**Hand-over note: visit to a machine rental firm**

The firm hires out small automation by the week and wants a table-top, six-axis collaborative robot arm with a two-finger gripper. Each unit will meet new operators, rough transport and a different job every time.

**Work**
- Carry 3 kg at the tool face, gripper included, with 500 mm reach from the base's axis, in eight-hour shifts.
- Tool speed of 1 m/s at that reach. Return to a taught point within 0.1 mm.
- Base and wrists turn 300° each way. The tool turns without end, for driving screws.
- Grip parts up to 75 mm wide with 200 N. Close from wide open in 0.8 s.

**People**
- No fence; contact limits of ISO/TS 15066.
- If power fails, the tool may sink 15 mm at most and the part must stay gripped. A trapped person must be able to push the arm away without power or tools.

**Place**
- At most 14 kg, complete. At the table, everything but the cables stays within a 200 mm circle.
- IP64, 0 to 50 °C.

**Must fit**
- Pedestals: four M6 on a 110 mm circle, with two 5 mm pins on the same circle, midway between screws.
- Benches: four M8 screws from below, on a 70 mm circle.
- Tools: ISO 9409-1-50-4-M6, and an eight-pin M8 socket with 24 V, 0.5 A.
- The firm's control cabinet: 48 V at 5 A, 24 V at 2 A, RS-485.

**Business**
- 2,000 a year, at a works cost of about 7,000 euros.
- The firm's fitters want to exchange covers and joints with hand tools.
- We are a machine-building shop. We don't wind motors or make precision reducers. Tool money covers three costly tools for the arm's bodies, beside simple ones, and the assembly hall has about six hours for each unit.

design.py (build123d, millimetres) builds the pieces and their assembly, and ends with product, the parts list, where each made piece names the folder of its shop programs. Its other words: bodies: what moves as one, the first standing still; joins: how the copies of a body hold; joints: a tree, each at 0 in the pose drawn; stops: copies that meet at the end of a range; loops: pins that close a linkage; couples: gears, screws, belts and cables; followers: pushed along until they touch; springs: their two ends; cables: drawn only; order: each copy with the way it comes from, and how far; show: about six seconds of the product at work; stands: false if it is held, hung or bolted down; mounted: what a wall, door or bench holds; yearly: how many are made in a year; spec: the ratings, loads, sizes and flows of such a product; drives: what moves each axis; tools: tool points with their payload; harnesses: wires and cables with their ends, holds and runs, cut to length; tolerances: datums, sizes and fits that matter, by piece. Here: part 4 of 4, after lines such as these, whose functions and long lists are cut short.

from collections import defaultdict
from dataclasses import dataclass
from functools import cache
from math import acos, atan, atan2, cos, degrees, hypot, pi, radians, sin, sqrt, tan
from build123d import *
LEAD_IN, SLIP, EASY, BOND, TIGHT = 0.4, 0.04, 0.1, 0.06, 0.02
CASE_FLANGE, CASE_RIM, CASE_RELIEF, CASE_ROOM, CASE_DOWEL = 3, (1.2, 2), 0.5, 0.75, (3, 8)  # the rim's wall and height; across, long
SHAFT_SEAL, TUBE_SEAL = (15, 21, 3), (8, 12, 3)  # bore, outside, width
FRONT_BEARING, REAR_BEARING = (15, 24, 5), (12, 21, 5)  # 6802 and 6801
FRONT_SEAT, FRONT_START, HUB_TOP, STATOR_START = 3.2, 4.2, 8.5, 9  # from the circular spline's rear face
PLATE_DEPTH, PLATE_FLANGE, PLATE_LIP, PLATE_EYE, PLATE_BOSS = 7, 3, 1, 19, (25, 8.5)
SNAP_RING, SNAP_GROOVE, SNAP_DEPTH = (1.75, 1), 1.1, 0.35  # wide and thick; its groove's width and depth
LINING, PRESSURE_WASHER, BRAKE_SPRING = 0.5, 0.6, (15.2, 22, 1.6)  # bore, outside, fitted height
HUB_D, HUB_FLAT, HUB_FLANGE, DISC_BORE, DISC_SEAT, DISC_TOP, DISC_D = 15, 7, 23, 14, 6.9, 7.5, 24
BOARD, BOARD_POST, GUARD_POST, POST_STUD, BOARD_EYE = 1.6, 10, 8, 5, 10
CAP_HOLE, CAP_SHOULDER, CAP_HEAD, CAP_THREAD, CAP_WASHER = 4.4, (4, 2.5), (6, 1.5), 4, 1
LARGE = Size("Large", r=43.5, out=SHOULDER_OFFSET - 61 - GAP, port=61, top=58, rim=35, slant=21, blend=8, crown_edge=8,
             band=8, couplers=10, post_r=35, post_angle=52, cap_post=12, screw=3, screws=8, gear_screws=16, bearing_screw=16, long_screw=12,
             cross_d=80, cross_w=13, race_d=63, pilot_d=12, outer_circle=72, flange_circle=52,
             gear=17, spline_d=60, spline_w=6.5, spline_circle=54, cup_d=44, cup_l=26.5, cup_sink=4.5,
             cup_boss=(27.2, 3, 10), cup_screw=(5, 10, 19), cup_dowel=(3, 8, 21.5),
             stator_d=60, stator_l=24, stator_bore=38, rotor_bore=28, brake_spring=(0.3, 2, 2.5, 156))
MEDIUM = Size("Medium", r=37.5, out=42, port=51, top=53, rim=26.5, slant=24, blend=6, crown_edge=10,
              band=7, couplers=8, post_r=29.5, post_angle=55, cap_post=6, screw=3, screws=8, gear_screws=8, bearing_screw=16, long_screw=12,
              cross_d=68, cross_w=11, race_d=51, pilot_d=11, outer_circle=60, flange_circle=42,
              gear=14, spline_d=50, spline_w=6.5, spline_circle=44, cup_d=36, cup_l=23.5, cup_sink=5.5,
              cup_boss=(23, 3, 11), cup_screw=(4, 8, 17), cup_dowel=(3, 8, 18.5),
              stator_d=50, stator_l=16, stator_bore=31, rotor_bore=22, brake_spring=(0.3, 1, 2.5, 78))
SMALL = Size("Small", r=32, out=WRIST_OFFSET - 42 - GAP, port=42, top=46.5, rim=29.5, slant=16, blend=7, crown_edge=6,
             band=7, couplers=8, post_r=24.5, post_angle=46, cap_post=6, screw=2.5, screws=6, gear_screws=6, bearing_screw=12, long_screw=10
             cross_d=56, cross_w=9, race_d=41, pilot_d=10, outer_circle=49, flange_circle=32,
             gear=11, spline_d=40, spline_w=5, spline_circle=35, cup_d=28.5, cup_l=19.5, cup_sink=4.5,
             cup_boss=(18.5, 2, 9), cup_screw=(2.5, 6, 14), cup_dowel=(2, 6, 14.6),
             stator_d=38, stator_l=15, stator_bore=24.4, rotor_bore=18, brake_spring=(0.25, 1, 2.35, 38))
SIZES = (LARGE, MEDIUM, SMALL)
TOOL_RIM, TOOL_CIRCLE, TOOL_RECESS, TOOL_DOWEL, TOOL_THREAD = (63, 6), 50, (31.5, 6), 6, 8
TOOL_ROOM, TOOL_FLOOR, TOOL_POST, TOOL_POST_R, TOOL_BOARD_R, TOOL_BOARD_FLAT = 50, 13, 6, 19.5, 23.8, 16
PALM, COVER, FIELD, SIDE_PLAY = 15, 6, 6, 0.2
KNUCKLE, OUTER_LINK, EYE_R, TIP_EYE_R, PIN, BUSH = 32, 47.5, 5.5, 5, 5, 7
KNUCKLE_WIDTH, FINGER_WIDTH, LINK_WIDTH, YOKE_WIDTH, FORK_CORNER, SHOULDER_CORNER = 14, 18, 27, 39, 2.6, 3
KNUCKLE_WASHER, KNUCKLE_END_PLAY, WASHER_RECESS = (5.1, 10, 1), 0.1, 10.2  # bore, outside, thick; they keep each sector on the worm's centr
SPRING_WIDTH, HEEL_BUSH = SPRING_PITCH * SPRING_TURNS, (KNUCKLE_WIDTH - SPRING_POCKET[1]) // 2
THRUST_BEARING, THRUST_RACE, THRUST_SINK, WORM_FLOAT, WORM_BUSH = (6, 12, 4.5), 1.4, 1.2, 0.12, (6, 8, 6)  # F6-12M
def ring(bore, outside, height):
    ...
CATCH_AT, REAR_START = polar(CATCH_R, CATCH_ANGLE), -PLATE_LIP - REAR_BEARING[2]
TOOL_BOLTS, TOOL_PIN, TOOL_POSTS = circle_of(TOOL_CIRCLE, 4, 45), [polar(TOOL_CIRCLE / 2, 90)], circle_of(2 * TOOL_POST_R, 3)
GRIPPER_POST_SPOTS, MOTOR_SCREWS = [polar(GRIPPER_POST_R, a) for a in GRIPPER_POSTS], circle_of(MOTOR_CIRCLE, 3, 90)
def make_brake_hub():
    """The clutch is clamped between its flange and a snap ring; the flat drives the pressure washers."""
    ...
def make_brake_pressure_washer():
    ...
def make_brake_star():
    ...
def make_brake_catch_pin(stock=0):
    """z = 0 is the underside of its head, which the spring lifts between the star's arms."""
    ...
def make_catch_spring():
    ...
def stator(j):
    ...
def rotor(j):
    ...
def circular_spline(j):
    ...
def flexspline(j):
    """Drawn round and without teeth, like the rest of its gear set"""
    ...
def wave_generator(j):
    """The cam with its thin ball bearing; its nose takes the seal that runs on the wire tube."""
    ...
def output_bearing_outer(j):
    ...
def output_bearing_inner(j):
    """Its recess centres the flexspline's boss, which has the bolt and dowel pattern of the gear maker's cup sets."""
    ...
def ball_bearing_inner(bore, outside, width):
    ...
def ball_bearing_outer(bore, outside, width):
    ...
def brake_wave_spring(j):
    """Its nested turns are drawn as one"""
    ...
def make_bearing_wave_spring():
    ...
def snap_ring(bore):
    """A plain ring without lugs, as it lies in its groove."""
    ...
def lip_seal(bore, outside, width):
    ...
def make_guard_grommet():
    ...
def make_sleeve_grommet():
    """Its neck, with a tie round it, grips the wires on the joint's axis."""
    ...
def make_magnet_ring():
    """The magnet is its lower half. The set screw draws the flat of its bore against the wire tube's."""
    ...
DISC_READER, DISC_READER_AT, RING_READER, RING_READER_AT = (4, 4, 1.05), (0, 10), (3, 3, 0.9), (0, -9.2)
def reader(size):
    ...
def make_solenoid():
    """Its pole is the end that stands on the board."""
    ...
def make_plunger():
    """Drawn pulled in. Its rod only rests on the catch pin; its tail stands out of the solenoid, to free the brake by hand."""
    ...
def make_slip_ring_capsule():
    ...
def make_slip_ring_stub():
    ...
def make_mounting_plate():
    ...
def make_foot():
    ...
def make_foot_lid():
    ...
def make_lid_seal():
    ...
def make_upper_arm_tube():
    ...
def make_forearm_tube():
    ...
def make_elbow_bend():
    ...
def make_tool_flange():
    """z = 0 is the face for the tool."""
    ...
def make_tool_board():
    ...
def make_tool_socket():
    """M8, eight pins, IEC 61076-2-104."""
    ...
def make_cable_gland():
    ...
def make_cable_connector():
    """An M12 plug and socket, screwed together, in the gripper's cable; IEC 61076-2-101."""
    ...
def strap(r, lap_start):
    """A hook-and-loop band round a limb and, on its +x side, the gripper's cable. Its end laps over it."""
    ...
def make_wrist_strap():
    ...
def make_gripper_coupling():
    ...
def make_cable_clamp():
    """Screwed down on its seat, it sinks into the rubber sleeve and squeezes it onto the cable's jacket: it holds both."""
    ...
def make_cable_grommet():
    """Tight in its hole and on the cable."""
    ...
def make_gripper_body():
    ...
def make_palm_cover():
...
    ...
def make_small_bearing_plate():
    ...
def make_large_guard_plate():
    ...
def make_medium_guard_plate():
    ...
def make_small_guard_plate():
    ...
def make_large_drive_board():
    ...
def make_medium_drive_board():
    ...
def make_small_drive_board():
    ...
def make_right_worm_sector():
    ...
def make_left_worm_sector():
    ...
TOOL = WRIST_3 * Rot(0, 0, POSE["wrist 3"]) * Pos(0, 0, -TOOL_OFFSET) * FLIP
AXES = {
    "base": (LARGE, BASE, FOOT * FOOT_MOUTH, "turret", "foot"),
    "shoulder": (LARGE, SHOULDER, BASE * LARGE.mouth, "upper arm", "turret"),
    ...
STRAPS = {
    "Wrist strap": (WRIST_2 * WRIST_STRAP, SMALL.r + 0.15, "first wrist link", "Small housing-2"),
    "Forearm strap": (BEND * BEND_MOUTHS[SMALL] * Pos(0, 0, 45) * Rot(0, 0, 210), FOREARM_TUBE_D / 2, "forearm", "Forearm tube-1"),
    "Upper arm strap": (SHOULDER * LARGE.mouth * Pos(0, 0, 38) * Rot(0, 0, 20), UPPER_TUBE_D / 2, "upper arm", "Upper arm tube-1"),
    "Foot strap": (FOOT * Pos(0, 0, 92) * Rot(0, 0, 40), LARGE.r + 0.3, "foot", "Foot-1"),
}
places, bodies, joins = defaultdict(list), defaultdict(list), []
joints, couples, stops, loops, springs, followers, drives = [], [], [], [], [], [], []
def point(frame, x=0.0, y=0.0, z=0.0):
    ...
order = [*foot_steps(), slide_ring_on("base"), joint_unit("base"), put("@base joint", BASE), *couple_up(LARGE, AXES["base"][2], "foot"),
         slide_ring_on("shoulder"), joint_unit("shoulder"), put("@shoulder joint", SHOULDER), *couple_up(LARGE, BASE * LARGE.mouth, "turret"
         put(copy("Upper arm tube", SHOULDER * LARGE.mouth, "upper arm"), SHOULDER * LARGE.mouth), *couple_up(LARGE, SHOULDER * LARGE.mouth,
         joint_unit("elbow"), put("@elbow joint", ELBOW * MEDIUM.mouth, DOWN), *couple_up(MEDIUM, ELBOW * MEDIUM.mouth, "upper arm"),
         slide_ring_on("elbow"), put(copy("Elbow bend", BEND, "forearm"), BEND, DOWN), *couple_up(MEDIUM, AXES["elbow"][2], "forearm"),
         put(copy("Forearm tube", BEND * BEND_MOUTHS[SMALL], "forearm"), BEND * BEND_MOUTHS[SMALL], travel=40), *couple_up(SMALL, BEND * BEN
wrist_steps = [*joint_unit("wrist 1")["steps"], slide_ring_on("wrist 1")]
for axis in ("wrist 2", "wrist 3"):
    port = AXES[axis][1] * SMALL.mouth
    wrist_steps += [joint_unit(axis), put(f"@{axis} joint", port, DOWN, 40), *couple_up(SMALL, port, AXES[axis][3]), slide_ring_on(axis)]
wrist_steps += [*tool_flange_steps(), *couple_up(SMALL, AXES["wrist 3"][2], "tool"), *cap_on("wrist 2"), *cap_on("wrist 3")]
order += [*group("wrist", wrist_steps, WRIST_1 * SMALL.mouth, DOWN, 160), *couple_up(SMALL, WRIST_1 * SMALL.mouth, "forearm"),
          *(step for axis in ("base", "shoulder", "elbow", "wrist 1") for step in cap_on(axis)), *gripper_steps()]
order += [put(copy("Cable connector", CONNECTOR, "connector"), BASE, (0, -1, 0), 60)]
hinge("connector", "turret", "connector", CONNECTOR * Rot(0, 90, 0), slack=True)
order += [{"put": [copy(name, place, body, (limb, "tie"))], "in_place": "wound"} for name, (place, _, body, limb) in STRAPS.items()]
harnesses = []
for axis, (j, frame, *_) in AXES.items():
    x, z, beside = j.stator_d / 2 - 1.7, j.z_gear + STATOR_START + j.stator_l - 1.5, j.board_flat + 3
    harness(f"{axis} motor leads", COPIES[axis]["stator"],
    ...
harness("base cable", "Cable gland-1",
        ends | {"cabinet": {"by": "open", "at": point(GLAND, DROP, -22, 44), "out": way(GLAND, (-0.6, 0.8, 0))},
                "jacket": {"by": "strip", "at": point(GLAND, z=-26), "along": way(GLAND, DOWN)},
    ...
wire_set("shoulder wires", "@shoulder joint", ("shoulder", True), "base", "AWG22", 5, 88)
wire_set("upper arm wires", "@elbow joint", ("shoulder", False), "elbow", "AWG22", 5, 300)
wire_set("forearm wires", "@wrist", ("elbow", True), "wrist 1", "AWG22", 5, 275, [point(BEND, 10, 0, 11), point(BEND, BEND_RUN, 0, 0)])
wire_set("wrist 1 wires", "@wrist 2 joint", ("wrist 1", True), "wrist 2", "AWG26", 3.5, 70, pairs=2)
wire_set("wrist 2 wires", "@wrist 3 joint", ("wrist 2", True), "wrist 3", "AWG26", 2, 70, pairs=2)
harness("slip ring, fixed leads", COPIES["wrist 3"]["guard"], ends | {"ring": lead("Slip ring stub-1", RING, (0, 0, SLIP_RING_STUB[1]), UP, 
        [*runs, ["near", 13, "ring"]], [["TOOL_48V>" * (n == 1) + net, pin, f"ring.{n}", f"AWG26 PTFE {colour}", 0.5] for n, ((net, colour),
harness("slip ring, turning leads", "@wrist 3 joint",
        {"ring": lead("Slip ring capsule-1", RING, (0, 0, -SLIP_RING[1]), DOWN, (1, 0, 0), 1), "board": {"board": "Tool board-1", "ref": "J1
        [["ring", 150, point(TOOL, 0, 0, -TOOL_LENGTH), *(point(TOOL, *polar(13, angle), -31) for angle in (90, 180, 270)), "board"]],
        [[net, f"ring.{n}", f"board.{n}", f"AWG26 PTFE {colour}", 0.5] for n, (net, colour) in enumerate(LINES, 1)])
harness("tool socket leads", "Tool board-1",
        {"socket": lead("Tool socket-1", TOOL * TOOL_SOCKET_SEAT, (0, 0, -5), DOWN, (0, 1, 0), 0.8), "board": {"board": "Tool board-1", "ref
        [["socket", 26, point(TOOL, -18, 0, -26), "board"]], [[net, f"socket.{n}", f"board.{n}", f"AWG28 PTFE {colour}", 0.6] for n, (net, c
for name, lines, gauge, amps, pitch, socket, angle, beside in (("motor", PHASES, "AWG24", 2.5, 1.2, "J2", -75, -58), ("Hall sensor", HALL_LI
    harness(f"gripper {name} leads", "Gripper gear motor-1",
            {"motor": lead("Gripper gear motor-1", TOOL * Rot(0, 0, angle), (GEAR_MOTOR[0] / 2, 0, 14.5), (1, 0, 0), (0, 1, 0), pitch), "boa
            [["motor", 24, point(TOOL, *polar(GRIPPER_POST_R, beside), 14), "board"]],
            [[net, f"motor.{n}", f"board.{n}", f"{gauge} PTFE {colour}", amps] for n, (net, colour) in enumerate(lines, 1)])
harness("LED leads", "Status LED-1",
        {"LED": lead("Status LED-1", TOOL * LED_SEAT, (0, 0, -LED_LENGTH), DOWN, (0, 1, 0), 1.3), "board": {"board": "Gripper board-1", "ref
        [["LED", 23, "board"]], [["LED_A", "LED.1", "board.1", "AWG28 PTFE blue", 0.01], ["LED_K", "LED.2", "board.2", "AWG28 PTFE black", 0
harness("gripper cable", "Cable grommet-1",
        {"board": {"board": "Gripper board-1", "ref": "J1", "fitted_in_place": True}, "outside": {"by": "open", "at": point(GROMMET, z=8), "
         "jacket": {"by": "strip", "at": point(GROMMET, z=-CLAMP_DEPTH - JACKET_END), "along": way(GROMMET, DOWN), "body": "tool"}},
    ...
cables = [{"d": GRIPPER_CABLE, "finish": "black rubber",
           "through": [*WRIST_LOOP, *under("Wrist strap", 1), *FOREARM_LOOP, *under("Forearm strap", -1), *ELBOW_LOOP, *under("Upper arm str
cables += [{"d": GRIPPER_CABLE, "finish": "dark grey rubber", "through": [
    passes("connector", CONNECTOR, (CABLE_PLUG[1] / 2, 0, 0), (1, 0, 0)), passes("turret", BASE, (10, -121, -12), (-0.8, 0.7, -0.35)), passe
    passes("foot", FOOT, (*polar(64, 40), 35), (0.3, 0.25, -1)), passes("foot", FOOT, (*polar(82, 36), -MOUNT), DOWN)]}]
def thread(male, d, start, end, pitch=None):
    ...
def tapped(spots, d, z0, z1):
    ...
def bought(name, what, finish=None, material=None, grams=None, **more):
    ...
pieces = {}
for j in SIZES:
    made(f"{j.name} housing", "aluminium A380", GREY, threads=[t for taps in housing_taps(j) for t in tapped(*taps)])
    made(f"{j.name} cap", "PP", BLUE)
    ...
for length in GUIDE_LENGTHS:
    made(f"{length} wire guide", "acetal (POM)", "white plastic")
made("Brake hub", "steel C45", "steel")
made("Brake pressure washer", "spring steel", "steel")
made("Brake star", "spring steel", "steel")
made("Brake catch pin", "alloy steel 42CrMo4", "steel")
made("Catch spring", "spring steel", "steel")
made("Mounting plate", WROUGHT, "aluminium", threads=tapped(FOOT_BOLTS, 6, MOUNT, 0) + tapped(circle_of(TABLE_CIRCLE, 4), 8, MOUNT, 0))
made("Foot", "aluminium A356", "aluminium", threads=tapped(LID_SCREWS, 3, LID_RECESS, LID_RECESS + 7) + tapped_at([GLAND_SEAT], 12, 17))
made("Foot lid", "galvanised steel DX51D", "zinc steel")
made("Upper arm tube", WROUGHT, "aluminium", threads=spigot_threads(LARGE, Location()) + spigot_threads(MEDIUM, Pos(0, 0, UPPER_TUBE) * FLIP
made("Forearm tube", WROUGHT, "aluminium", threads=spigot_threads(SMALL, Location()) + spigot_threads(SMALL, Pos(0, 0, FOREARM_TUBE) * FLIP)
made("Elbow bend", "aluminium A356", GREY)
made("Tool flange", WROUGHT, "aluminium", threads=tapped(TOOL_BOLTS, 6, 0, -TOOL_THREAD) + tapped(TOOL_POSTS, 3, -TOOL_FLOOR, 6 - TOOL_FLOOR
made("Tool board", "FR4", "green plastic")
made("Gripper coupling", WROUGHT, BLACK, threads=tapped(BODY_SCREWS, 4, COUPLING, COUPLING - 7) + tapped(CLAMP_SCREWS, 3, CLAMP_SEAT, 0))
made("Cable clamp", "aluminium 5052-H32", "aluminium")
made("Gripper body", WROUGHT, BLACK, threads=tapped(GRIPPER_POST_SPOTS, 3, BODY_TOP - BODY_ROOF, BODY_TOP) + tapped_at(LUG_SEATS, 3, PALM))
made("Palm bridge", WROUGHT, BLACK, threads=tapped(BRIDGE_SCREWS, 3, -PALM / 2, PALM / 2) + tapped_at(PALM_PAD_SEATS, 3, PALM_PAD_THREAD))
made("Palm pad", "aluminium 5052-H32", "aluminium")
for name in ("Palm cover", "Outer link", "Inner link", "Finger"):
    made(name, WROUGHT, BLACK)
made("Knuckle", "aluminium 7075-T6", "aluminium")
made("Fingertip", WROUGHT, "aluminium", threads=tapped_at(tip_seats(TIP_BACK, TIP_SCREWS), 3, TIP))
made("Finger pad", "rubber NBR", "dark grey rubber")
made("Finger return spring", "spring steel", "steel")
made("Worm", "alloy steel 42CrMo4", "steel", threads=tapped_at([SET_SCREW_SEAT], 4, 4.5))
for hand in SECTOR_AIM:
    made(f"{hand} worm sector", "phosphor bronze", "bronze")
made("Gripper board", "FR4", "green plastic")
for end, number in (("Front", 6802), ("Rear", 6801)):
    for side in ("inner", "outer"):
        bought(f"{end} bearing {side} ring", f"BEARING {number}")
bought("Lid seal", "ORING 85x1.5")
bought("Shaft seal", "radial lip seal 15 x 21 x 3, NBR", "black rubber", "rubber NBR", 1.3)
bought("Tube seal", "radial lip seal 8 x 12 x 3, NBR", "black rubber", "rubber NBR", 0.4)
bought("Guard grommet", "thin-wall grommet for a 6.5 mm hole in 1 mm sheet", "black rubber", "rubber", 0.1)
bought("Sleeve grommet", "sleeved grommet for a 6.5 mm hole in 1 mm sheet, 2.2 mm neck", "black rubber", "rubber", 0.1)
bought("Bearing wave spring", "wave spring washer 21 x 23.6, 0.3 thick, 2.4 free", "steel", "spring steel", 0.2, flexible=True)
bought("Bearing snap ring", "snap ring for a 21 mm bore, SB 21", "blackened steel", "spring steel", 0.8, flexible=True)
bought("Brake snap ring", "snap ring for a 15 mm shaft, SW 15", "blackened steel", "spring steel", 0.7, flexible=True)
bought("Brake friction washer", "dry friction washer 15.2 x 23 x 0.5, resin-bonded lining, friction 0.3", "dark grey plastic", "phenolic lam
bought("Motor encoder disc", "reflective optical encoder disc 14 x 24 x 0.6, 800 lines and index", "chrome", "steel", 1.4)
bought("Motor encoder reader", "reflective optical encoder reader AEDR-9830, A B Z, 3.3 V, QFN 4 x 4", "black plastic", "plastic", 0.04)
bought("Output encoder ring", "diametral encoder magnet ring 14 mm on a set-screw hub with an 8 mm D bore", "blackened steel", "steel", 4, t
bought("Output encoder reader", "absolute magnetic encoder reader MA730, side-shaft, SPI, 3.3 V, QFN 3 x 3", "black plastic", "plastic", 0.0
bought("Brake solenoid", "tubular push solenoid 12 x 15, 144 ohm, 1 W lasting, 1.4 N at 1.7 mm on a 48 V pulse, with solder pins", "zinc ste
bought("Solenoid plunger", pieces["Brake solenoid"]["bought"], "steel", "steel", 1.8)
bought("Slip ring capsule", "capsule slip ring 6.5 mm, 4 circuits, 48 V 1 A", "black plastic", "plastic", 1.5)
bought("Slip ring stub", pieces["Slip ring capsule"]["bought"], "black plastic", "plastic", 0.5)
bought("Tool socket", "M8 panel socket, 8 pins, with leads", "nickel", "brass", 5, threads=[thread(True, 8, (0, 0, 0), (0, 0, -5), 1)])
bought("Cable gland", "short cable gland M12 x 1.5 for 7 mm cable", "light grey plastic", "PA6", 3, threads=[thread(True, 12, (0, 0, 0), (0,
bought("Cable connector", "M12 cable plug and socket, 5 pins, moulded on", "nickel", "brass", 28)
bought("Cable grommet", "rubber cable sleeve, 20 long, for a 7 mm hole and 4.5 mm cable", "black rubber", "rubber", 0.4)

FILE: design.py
bought("Status LED", "panel LED 3 mm, blue, with leads", "#4060ff plastic", "plastic", 0.2)
bought("Gripper gear motor", "flat brushless gear motor 32 x 34, made to order, 24 V 45 W, planetary gearbox 20:1, 610 rpm, 0.68 N m lasting, 2.1 peak, Hall encoder", "steel", "steel", 140,
       threads=tapped(MOTOR_SCREWS, 3, 0, -5))
bought("Gripper gear motor shaft", pieces["Gripper gear motor"]["bought"], "steel", "steel", 4.5)
for side, grams in (("housing", 0.9), ("shaft", 1.3)):
    bought(f"Thrust bearing {side} washer", "thrust ball bearing F6-12M, 6 x 12 x 4.5, 2.2 kN static", "steel", "steel", grams)
bought("Knuckle thrust washer", "plain thrust washer 5 x 10 x 1, self-lubricating polymer", "dark grey plastic", "acetal (POM)", 0.1)
bought("Worm bush", "sintered bronze bush 6 x 8 x 6", "bronze", "sintered bronze", 0.9)
for length in (HEEL_BUSH, COVER, KNUCKLE_WIDTH, FINGER_WIDTH):
    bought(f"Bush 5x{length}", f"sintered bronze bush 5 x 7 x {length}", "bronze", "sintered bronze", round(0.13 * length, 1))
for d, length in ((2, 6), (2, 10), (3, 8), (3, 14), (3, 28), (5, 12), (5, 24), (5, 28), (6, 12)):
    bought(f"Pin {d}x{length}", f"ISO2338 {d}x{length}")
bought("Pull dowel", "pull dowel DIN 7979 5 x 10", "steel", "steel", 1.4)
bought("Release pin", f"ball lock pin {PIN} mm, {LINK_WIDTH} mm grip, with push button", "stainless steel", "stainless steel 304", 9)
POSTS = {BOARD_POST: (8, 4.5), GUARD_POST: (6, 4.5), TOOL_POST: (5, 5.5), LARGE.cap_post: (5, 5.5)}  # length: length of the stud, across flats
for length, (stud, flats) in POSTS.items():
    bought(f"Post {length}", f"hexagonal spacer M3 x {length}, male and female, {flats} across flats, with locking patch", "nickel", "brass", round(0.007 * flats**2 * length, 1),
           threads=[thread(True, 3, (0, 0, 0), (0, 0, -stud)), thread(False, 3, (0, 0, length), (0, 0, length - POST_STUD))])
for size in ("M2.5x6", "M2.5x10", "M2.5x12", "M3x8", "M3x12", "M3x16", "M4x8", "M5x10"):  # class 12.9
    bought(f"Screw {size}, thread lock", f"ISO4762 {size}")
for name, length in (("Coupling screw, thread lock", 8), ("Gripper screw, thread lock", 10)):
    bought(name, f"countersunk screw ISO 14581 M3x{length}, hexalobular T10, A2", "stainless steel", "stainless steel 304", 0.06 * length,
           threads=[thread(True, 3, (0, 0, -1.7), (0, 0, -length))])
bought("Cap screw", "low head shoulder screw 4 x 2.5, M3, hexalobular T10, A2", "stainless steel", "stainless steel 304", 0.7, threads=[thread(True, 3, (0, 0, 0), (0, 0, -CAP_THREAD))])
bought("Cap sealing washer", "sealing washer 4 x 6 x 1, EPDM", "black rubber", "rubber EPDM", 0.02)
bought("Board screw", "pan head screw ISO 14583 M3x6, hexalobular T10, A2", "stainless steel", "stainless steel 304", 0.6, threads=[thread(True, 3, (0, 0, 0), (0, 0, -6))])
bought("Flange screw", "low head socket screw DIN 7984 M6x12", "steel", "steel", 4.5, threads=[thread(True, 6, (0, 0, 0), (0, 0, -12))])  # with thread lock
for name in STRAPS:
    bought(name, "hook-and-loop strap, 19 mm", "black fabric", "fabric", 5)
bought("Foot bolt", "ISO4762 M6x20")  # 9 N m
bought("Body screw", "ISO4762 M4x30")  # with thread lock
for size in ("M2x3", "M4x5"):
    bought(f"Set screw {size}, thread lock", f"ISO4026 {size}")
bought("Earth stud", "STUD M4x10")
bought("Earth nut", "ISO4032 M4")


def copies(name, piece):
    return [place * piece for place in places[name]]


if __name__ == "__main__":
    assembly = Compound(children=[
        *copies("Large housing", make_large_housing()),  # Large housing
        *copies("Large cap", make_large_cap()),  # Large cap
        *copies("Large cap gasket", make_large_cap_gasket()),  # Large cap gasket
        *copies("Large flat ring", make_large_flat_ring()),  # Large flat ring
        *copies("Large slide ring", make_large_slide_ring()),  # Large slide ring
        *copies("Large output flange", make_large_output_flange()),  # Large output flange
        *copies("Large gear case", make_large_gear_case()),  # Large gear case
        *copies("Large wire tube", make_large_wire_tube()),  # Large wire tube
        *copies("Large motor shaft", make_large_motor_shaft()),  # Large motor shaft
        *copies("Large bearing plate", make_large_bearing_plate()),  # Large bearing plate
        *copies("Large guard plate", make_large_guard_plate()),  # Large guard plate
        *copies("Large drive board", make_large_drive_board()),  # Large drive board
        *copies("Large motor stator", stator(LARGE)),  # Large motor stator
        *copies("Large motor rotor", rotor(LARGE)),  # Large motor rotor
        *copies("Large circular spline", circular_spline(LARGE)),  # Large circular spline
        *copies("Large flexspline", flexspline(LARGE)),  # Large flexspline
        *copies("Large wave generator", wave_generator(LARGE)),  # Large wave generator
        *copies("Large output bearing inner ring", output_bearing_inner(LARGE)),  # Large output bearing inner ring
        *copies("Large output bearing outer ring", output_bearing_outer(LARGE)),  # Large output bearing outer ring
        *copies("Large brake wave spring", brake_wave_spring(LARGE)),  # Large brake wave spring
        *copies("Medium housing", make_medium_housing()),  # Medium housing
        *copies("Medium cap", make_medium_cap()),  # Medium cap
        *copies("Medium cap gasket", make_medium_cap_gasket()),  # Medium cap gasket
        *copies("Medium flat ring", make_medium_flat_ring()),  # Medium flat ring
        *copies("Medium slide ring", make_medium_slide_ring()),  # Medium slide ring
        *copies("Medium output flange", make_medium_output_flange()),  # Medium output flange
        *copies("Medium gear case", make_medium_gear_case()),  # Medium gear case
        *copies("Medium wire tube", make_medium_wire_tube()),  # Medium wire tube
        *copies("Medium motor shaft", make_medium_motor_shaft()),  # Medium motor shaft
        *copies("Medium bearing plate", make_medium_bearing_plate()),  # Medium bearing plate
        *copies("Medium guard plate", make_medium_guard_plate()),  # Medium guard plate
        *copies("Medium drive board", make_medium_drive_board()),  # Medium drive board
        *copies("Medium motor stator", stator(MEDIUM)),  # Medium motor stator
        *copies("Medium motor rotor", rotor(MEDIUM)),  # Medium motor rotor
        *copies("Medium circular spline", circular_spline(MEDIUM)),  # Medium circular spline
        *copies("Medium flexspline", flexspline(MEDIUM)),  # Medium flexspline
        *copies("Medium wave generator", wave_generator(MEDIUM)),  # Medium wave generator
        *copies("Medium output bearing inner ring", output_bearing_inner(MEDIUM)),  # Medium output bearing inner ring
        *copies("Medium output bearing outer ring", output_bearing_outer(MEDIUM)),  # Medium output bearing outer ring
        *copies("Medium brake wave spring", brake_wave_spring(MEDIUM)),  # Medium brake wave spring
        *copies("Small housing", make_small_housing()),  # Small housing
        *copies("Small cap", make_small_cap()),  # Small cap
        *copies("Small cap gasket", make_small_cap_gasket()),  # Small cap gasket
        *copies("Small flat ring", make_small_flat_ring()),  # Small flat ring
        *copies("Small slide ring", make_small_slide_ring()),  # Small slide ring
        *copies("Small output flange", make_small_output_flange()),  # Small output flange
        *copies("Small gear case", make_small_gear_case()),  # Small gear case
        *copies("Small wire tube", make_small_wire_tube()),  # Small wire tube
        *copies("Small motor shaft", make_small_motor_shaft()),  # Small motor shaft
        *copies("Small bearing plate", make_small_bearing_plate()),  # Small bearing plate
        *copies("Small guard plate", make_small_guard_plate()),  # Small guard plate
        *copies("Small drive board", make_small_drive_board()),  # Small drive board
        *copies("Small motor stator", stator(SMALL)),  # Small motor stator
        *copies("Small motor rotor", rotor(SMALL)),  # Small motor rotor
        *copies("Small circular spline", circular_spline(SMALL)),  # Small circular spline
        *copies("Small flexspline", flexspline(SMALL)),  # Small flexspline
        *copies("Small wave generator", wave_generator(SMALL)),  # Small wave generator
        *copies("Small output bearing inner ring", output_bearing_inner(SMALL)),  # Small output bearing inner ring
        *copies("Small output bearing outer ring", output_bearing_outer(SMALL)),  # Small output bearing outer ring
        *copies("Small brake wave spring", brake_wave_spring(SMALL)),  # Small brake wave spring
        *copies("Long wire guide", make_long_wire_guide()),  # Long wire guide
        *copies("Short wire guide", make_short_wire_guide()),  # Short wire guide
        *copies("Brake hub", make_brake_hub()),  # Brake hub
        *copies("Brake pressure washer", make_brake_pressure_washer()),  # Brake pressure washer
        *copies("Brake star", make_brake_star()),  # Brake star
        *copies("Brake catch pin", make_brake_catch_pin()),  # Brake catch pin
        *copies("Catch spring", make_catch_spring()),  # Catch spring
        *copies("Mounting plate", make_mounting_plate()),  # Mounting plate
        *copies("Foot", make_foot()),  # Foot
        *copies("Foot lid", make_foot_lid()),  # Foot lid
        *copies("Upper arm tube", make_upper_arm_tube()),  # Upper arm tube
        *copies("Forearm tube", make_forearm_tube()),  # Forearm tube
        *copies("Elbow bend", make_elbow_bend()),  # Elbow bend
        *copies("Tool flange", make_tool_flange()),  # Tool flange
        *copies("Tool board", make_tool_board()),  # Tool board
        *copies("Gripper coupling", make_gripper_coupling()),  # Gripper coupling
        *copies("Cable clamp", make_cable_clamp()),  # Cable clamp
        *copies("Gripper body", make_gripper_body()),  # Gripper body
        *copies("Palm bridge", make_palm_bridge()),  # Palm bridge
        *copies("Palm pad", make_palm_pad()),  # Palm pad
        *copies("Palm cover", make_palm_cover()),  # Palm cover
        *copies("Outer link", make_outer_link()),  # Outer link
        *copies("Inner link", make_inner_link()),  # Inner link
        *copies("Finger", make_finger()),  # Finger
        *copies("Knuckle", make_knuckle()),  # Knuckle
        *copies("Fingertip", make_fingertip()),  # Fingertip
        *copies("Finger pad", make_finger_pad()),  # Finger pad
        *copies("Finger return spring", make_finger_return_spring()),  # Finger return spring
        *copies("Worm", make_worm()),  # Worm
        *copies("Right worm sector", make_right_worm_sector()),  # Right worm sector
        *copies("Left worm sector", make_left_worm_sector()),  # Left worm sector
        *copies("Gripper board", make_gripper_board()),  # Gripper board
        *copies("Front bearing inner ring", ball_bearing_inner(*FRONT_BEARING)),  # Front bearing inner ring
        *copies("Front bearing outer ring", ball_bearing_outer(*FRONT_BEARING)),  # Front bearing outer ring
        *copies("Rear bearing inner ring", ball_bearing_inner(*REAR_BEARING)),  # Rear bearing inner ring
        *copies("Rear bearing outer ring", ball_bearing_outer(*REAR_BEARING)),  # Rear bearing outer ring
        *copies("Lid seal", make_lid_seal()),  # Lid seal
        *copies("Shaft seal", lip_seal(*SHAFT_SEAL)),  # Shaft seal
        *copies("Tube seal", lip_seal(*TUBE_SEAL)),  # Tube seal
        *copies("Guard grommet", make_guard_grommet()),  # Guard grommet
        *copies("Sleeve grommet", make_sleeve_grommet()),  # Sleeve grommet
        *copies("Bearing wave spring", make_bearing_wave_spring()),  # Bearing wave spring
        *copies("Bearing snap ring", snap_ring(REAR_BEARING[1] + 2 * (SNAP_DEPTH - SNAP_RING[0]))),  # Bearing snap ring
        *copies("Brake snap ring", snap_ring(HUB_D - 2 * SNAP_DEPTH)),  # Brake snap ring
        *copies("Brake friction washer", ring(BRAKE_SPRING[0], HUB_FLANGE, LINING)),  # Brake friction washer
        *copies("Motor encoder disc", ring(DISC_BORE, DISC_D, DISC_TOP - DISC_SEAT)),  # Motor encoder disc
        *copies("Motor encoder reader", reader(DISC_READER)),  # Motor encoder reader
        *copies("Output encoder ring", make_magnet_ring()),  # Output encoder ring
        *copies("Output encoder reader", reader(RING_READER)),  # Output encoder reader
        *copies("Brake solenoid", make_solenoid()),  # Brake solenoid
        *copies("Solenoid plunger", make_plunger()),  # Solenoid plunger
        *copies("Slip ring capsule", make_slip_ring_capsule()),  # Slip ring capsule
        *copies("Slip ring stub", make_slip_ring_stub()),  # Slip ring stub
        *copies("Tool socket", make_tool_socket()),  # Tool socket
        *copies("Cable gland", make_cable_gland()),  # Cable gland
        *copies("Cable connector", make_cable_connector()),  # Cable connector
        *copies("Cable grommet", make_cable_grommet()),  # Cable grommet
        *copies("Status LED", make_status_led()),  # Status LED
        *copies("Gripper gear motor", make_gripper_gear_motor()),  # Gripper gear motor
        *copies("Gripper gear motor shaft", make_gripper_gear_motor_shaft()),  # Gripper gear motor shaft
        *copies("Thrust bearing housing washer", make_thrust_housing_washer()),  # Thrust bearing housing washer
        *copies("Thrust bearing shaft washer", make_thrust_shaft_washer()),  # Thrust bearing shaft washer
        *copies("Knuckle thrust washer", ring(*KNUCKLE_WASHER)),  # Knuckle thrust washer
        *copies("Worm bush", bush(*WORM_BUSH)),  # Worm bush
        *copies("Bush 5x4", bush(PIN, BUSH, 4)),  # Bush 5x4
        *copies("Bush 5x6", bush(PIN, BUSH, 6)),  # Bush 5x6
        *copies("Bush 5x14", bush(PIN, BUSH, 14)),  # Bush 5x14
        *copies("Bush 5x18", bush(PIN, BUSH, 18)),  # Bush 5x18
        *copies("Pull dowel", make_pull_dowel()),  # Pull dowel
        *copies("Release pin", make_release_pin()),  # Release pin
        *copies("Pin 2x6", dowel(2, 6)),  # Pin 2x6
        *copies("Pin 2x10", dowel(2, 10)),  # Pin 2x10
        *copies("Pin 3x8", dowel(3, 8)),  # Pin 3x8
        *copies("Pin 3x14", dowel(3, 14)),  # Pin 3x14
        *copies("Pin 3x28", dowel(3, 28)),  # Pin 3x28
        *copies("Pin 5x12", dowel(5, 12)),  # Pin 5x12
        *copies("Pin 5x24", dowel(5, 24)),  # Pin 5x24
        *copies("Pin 5x28", dowel(5, 28)),  # Pin 5x28
        *copies("Pin 6x12", dowel(6, 12)),  # Pin 6x12
        *copies("Post 10", post(10, *POSTS[10])),  # Post 10
        *copies("Post 8", post(8, *POSTS[8])),  # Post 8
        *copies("Post 6", post(6, *POSTS[6])),  # Post 6
        *copies("Post 12", post(12, *POSTS[12])),  # Post 12
        *copies("Screw M2.5x6, thread lock", cap_screw(2.5, 6)),  # Screw M2.5x6, thread lock
        *copies("Screw M2.5x10, thread lock", cap_screw(2.5, 10)),  # Screw M2.5x10, thread lock
        *copies("Screw M2.5x12, thread lock", cap_screw(2.5, 12)),  # Screw M2.5x12, thread lock
        *copies("Screw M3x8, thread lock", cap_screw(3, 8)),  # Screw M3x8, thread lock
        *copies("Screw M3x12, thread lock", cap_screw(3, 12)),  # Screw M3x12, thread lock
        *copies("Screw M3x16, thread lock", cap_screw(3, 16)),  # Screw M3x16, thread lock
        *copies("Screw M4x8, thread lock", cap_screw(4, 8)),  # Screw M4x8, thread lock
        *copies("Screw M5x10, thread lock", cap_screw(5, 10)),  # Screw M5x10, thread lock
        *copies("Coupling screw, thread lock", countersunk_screw(8)),  # Coupling screw, thread lock
        *copies("Gripper screw, thread lock", countersunk_screw(10)),  # Gripper screw, thread lock
        *copies("Cap screw", make_shoulder_screw()),  # Cap screw
        *copies("Cap sealing washer", ring(CAP_SHOULDER[0], CAP_HEAD[0], CAP_WASHER)),  # Cap sealing washer
        *copies("Board screw", screw(3, 6, 5.6, 2.4, 2.3, 1.2)),  # Board screw
        *copies("Flange screw", screw(6, 12, 10, 4, 4, -0.5)),  # Flange screw
        *copies("Wrist strap", make_wrist_strap()),  # Wrist strap
        *copies("Forearm strap", strap(STRAPS["Forearm strap"][1], 60)),  # Forearm strap
        *copies("Upper arm strap", strap(STRAPS["Upper arm strap"][1], 40)),  # Upper arm strap
        *copies("Foot strap", strap(STRAPS["Foot strap"][1], -110)),  # Foot strap
        *copies("Foot bolt", cap_screw(6, 20)),  # Foot bolt
        *copies("Body screw", cap_screw(4, 30)),  # Body screw
        *copies("Set screw M2x3, thread lock", set_screw(2, 3)),  # Set screw M2x3, thread lock
        *copies("Set screw M4x5, thread lock", set_screw(4, 5)),  # Set screw M4x5, thread lock
        *copies("Earth stud", make_earth_stud()),  # Earth stud
        *copies("Earth nut", make_earth_nut()),  # Earth nut
    ])


DRAWN_BACK = {"base": -25, "shoulder": 24, "elbow": 14, "wrist 1": 58, "wrist 2": -40, "wrist 3": -25}
OVER_TRAY = {"base": -70, "shoulder": 14, "elbow": 30, "wrist 1": 153, "wrist 2": -64, "wrist 3": -73}
product = {
    "name": "Six-axis collaborative robot arm with two-finger gripper",
    "yearly": 2000,
    "pieces": pieces,
    "bodies": dict(bodies),
    "joins": joins,
    "joints": joints,
    "stops": stops,
    "loops": loops,
    "couples": couples,
    "springs": springs,
    "followers": followers,
    "drives": drives,
    "tools": [{"on": "Tool flange-1", "at": point(TOOL), "payload_kg": 3}],  # in use the gripper is 0.9 kg of these
    "harnesses": harnesses,
    "cables": cables,
    "order": order,
    "show": [{"move": DRAWN_BACK, "seconds": 1.1}, {"move": OVER_TRAY, "seconds": 1.3},
             {"move": {"right knuckle": -31}, "seconds": 0.7}, {"move": {"right knuckle": 0}, "seconds": 0.7},
             {"move": DRAWN_BACK, "seconds": 1.3}, {"move": dict.fromkeys(AXES, 0), "seconds": 1.1}],
    "tolerances": {"together": [["Knuckle", f"{hand} worm sector"] for hand in SECTOR_AIM],
                   **{f"{j.name} housing": {"datums": [[-j.cross_d / 2 + 0.5, 0, j.z_case], [-j.cross_d / 2, 0, j.z_cup]],
                                            "features": [{"at": [-j.cross_d / 2, 0, j.z_cup], "size": "JS7"},
                                                         {"at": [FRONT_BEARING[1] / 2, 0, j.z_gear + FRONT_SEAT + 2], "size": "H7", "position": 0.02},
                                                         {"at": [-j.stator_d / 2, 0, j.z_sleeve - 2], "size": "H7", "position": 0.02}]} for j in SIZES},
                   **{f"{j.name} gear case": {"datums": [[-j.outer_circle / 2, 0, CASE_FLANGE], [-(j.cross_d - TIGHT) / 2, 0, 1]],
                                              "features": [{"at": [-(j.cross_d - TIGHT) / 2, 0, 1], "size": "h7"},
                                                           {"at": [-j.spline_d / 2, 0, j.case_length + 1], "size": "JS7", "position": 0.02}]} for j in SIZES},
                   **{f"{j.name} bearing plate": {"datums": [[-j.post_r + 2.5, 0, -PLATE_FLANGE], [-(j.stator_d - TIGHT) / 2, 0, -PLATE_FLANGE - 2]],
                                                  "features": [{"at": [-(j.stator_d - TIGHT) / 2, 0, -PLATE_FLANGE - 2], "size": "h7"},
                                                               {"at": [REAR_BEARING[1] / 2, 0, REAR_START + 2], "size": "H7", "position": 0.02}]} for j in SIZES},
                   "Tool flange": {"general": "ISO 2768-mK", "datums": [[TOOL_CIRCLE / 2, 0, 0], [TOOL_RECESS[0] / 2, 0, -3]],
                                   "features": [{"at": [TOOL_RECESS[0] / 2, 0, -3], "size": "H7"}, {"at": [*TOOL_PIN[0], -3], "size": "H7", "position": 0.05}]}},
    "stands": False,
    "mounted": ["Mounting plate-1"],
    # IP64 is the arm's; the gripper, open between its covers, has IP40
    "spec": {"grams": 12330, "volts": 48, "watts": 100, "ip": 64, "celsius": [0, 50], "mates": [["Tool flange-1", "PCD 50"], ["Foot-1", "PCD 110"]]},
}
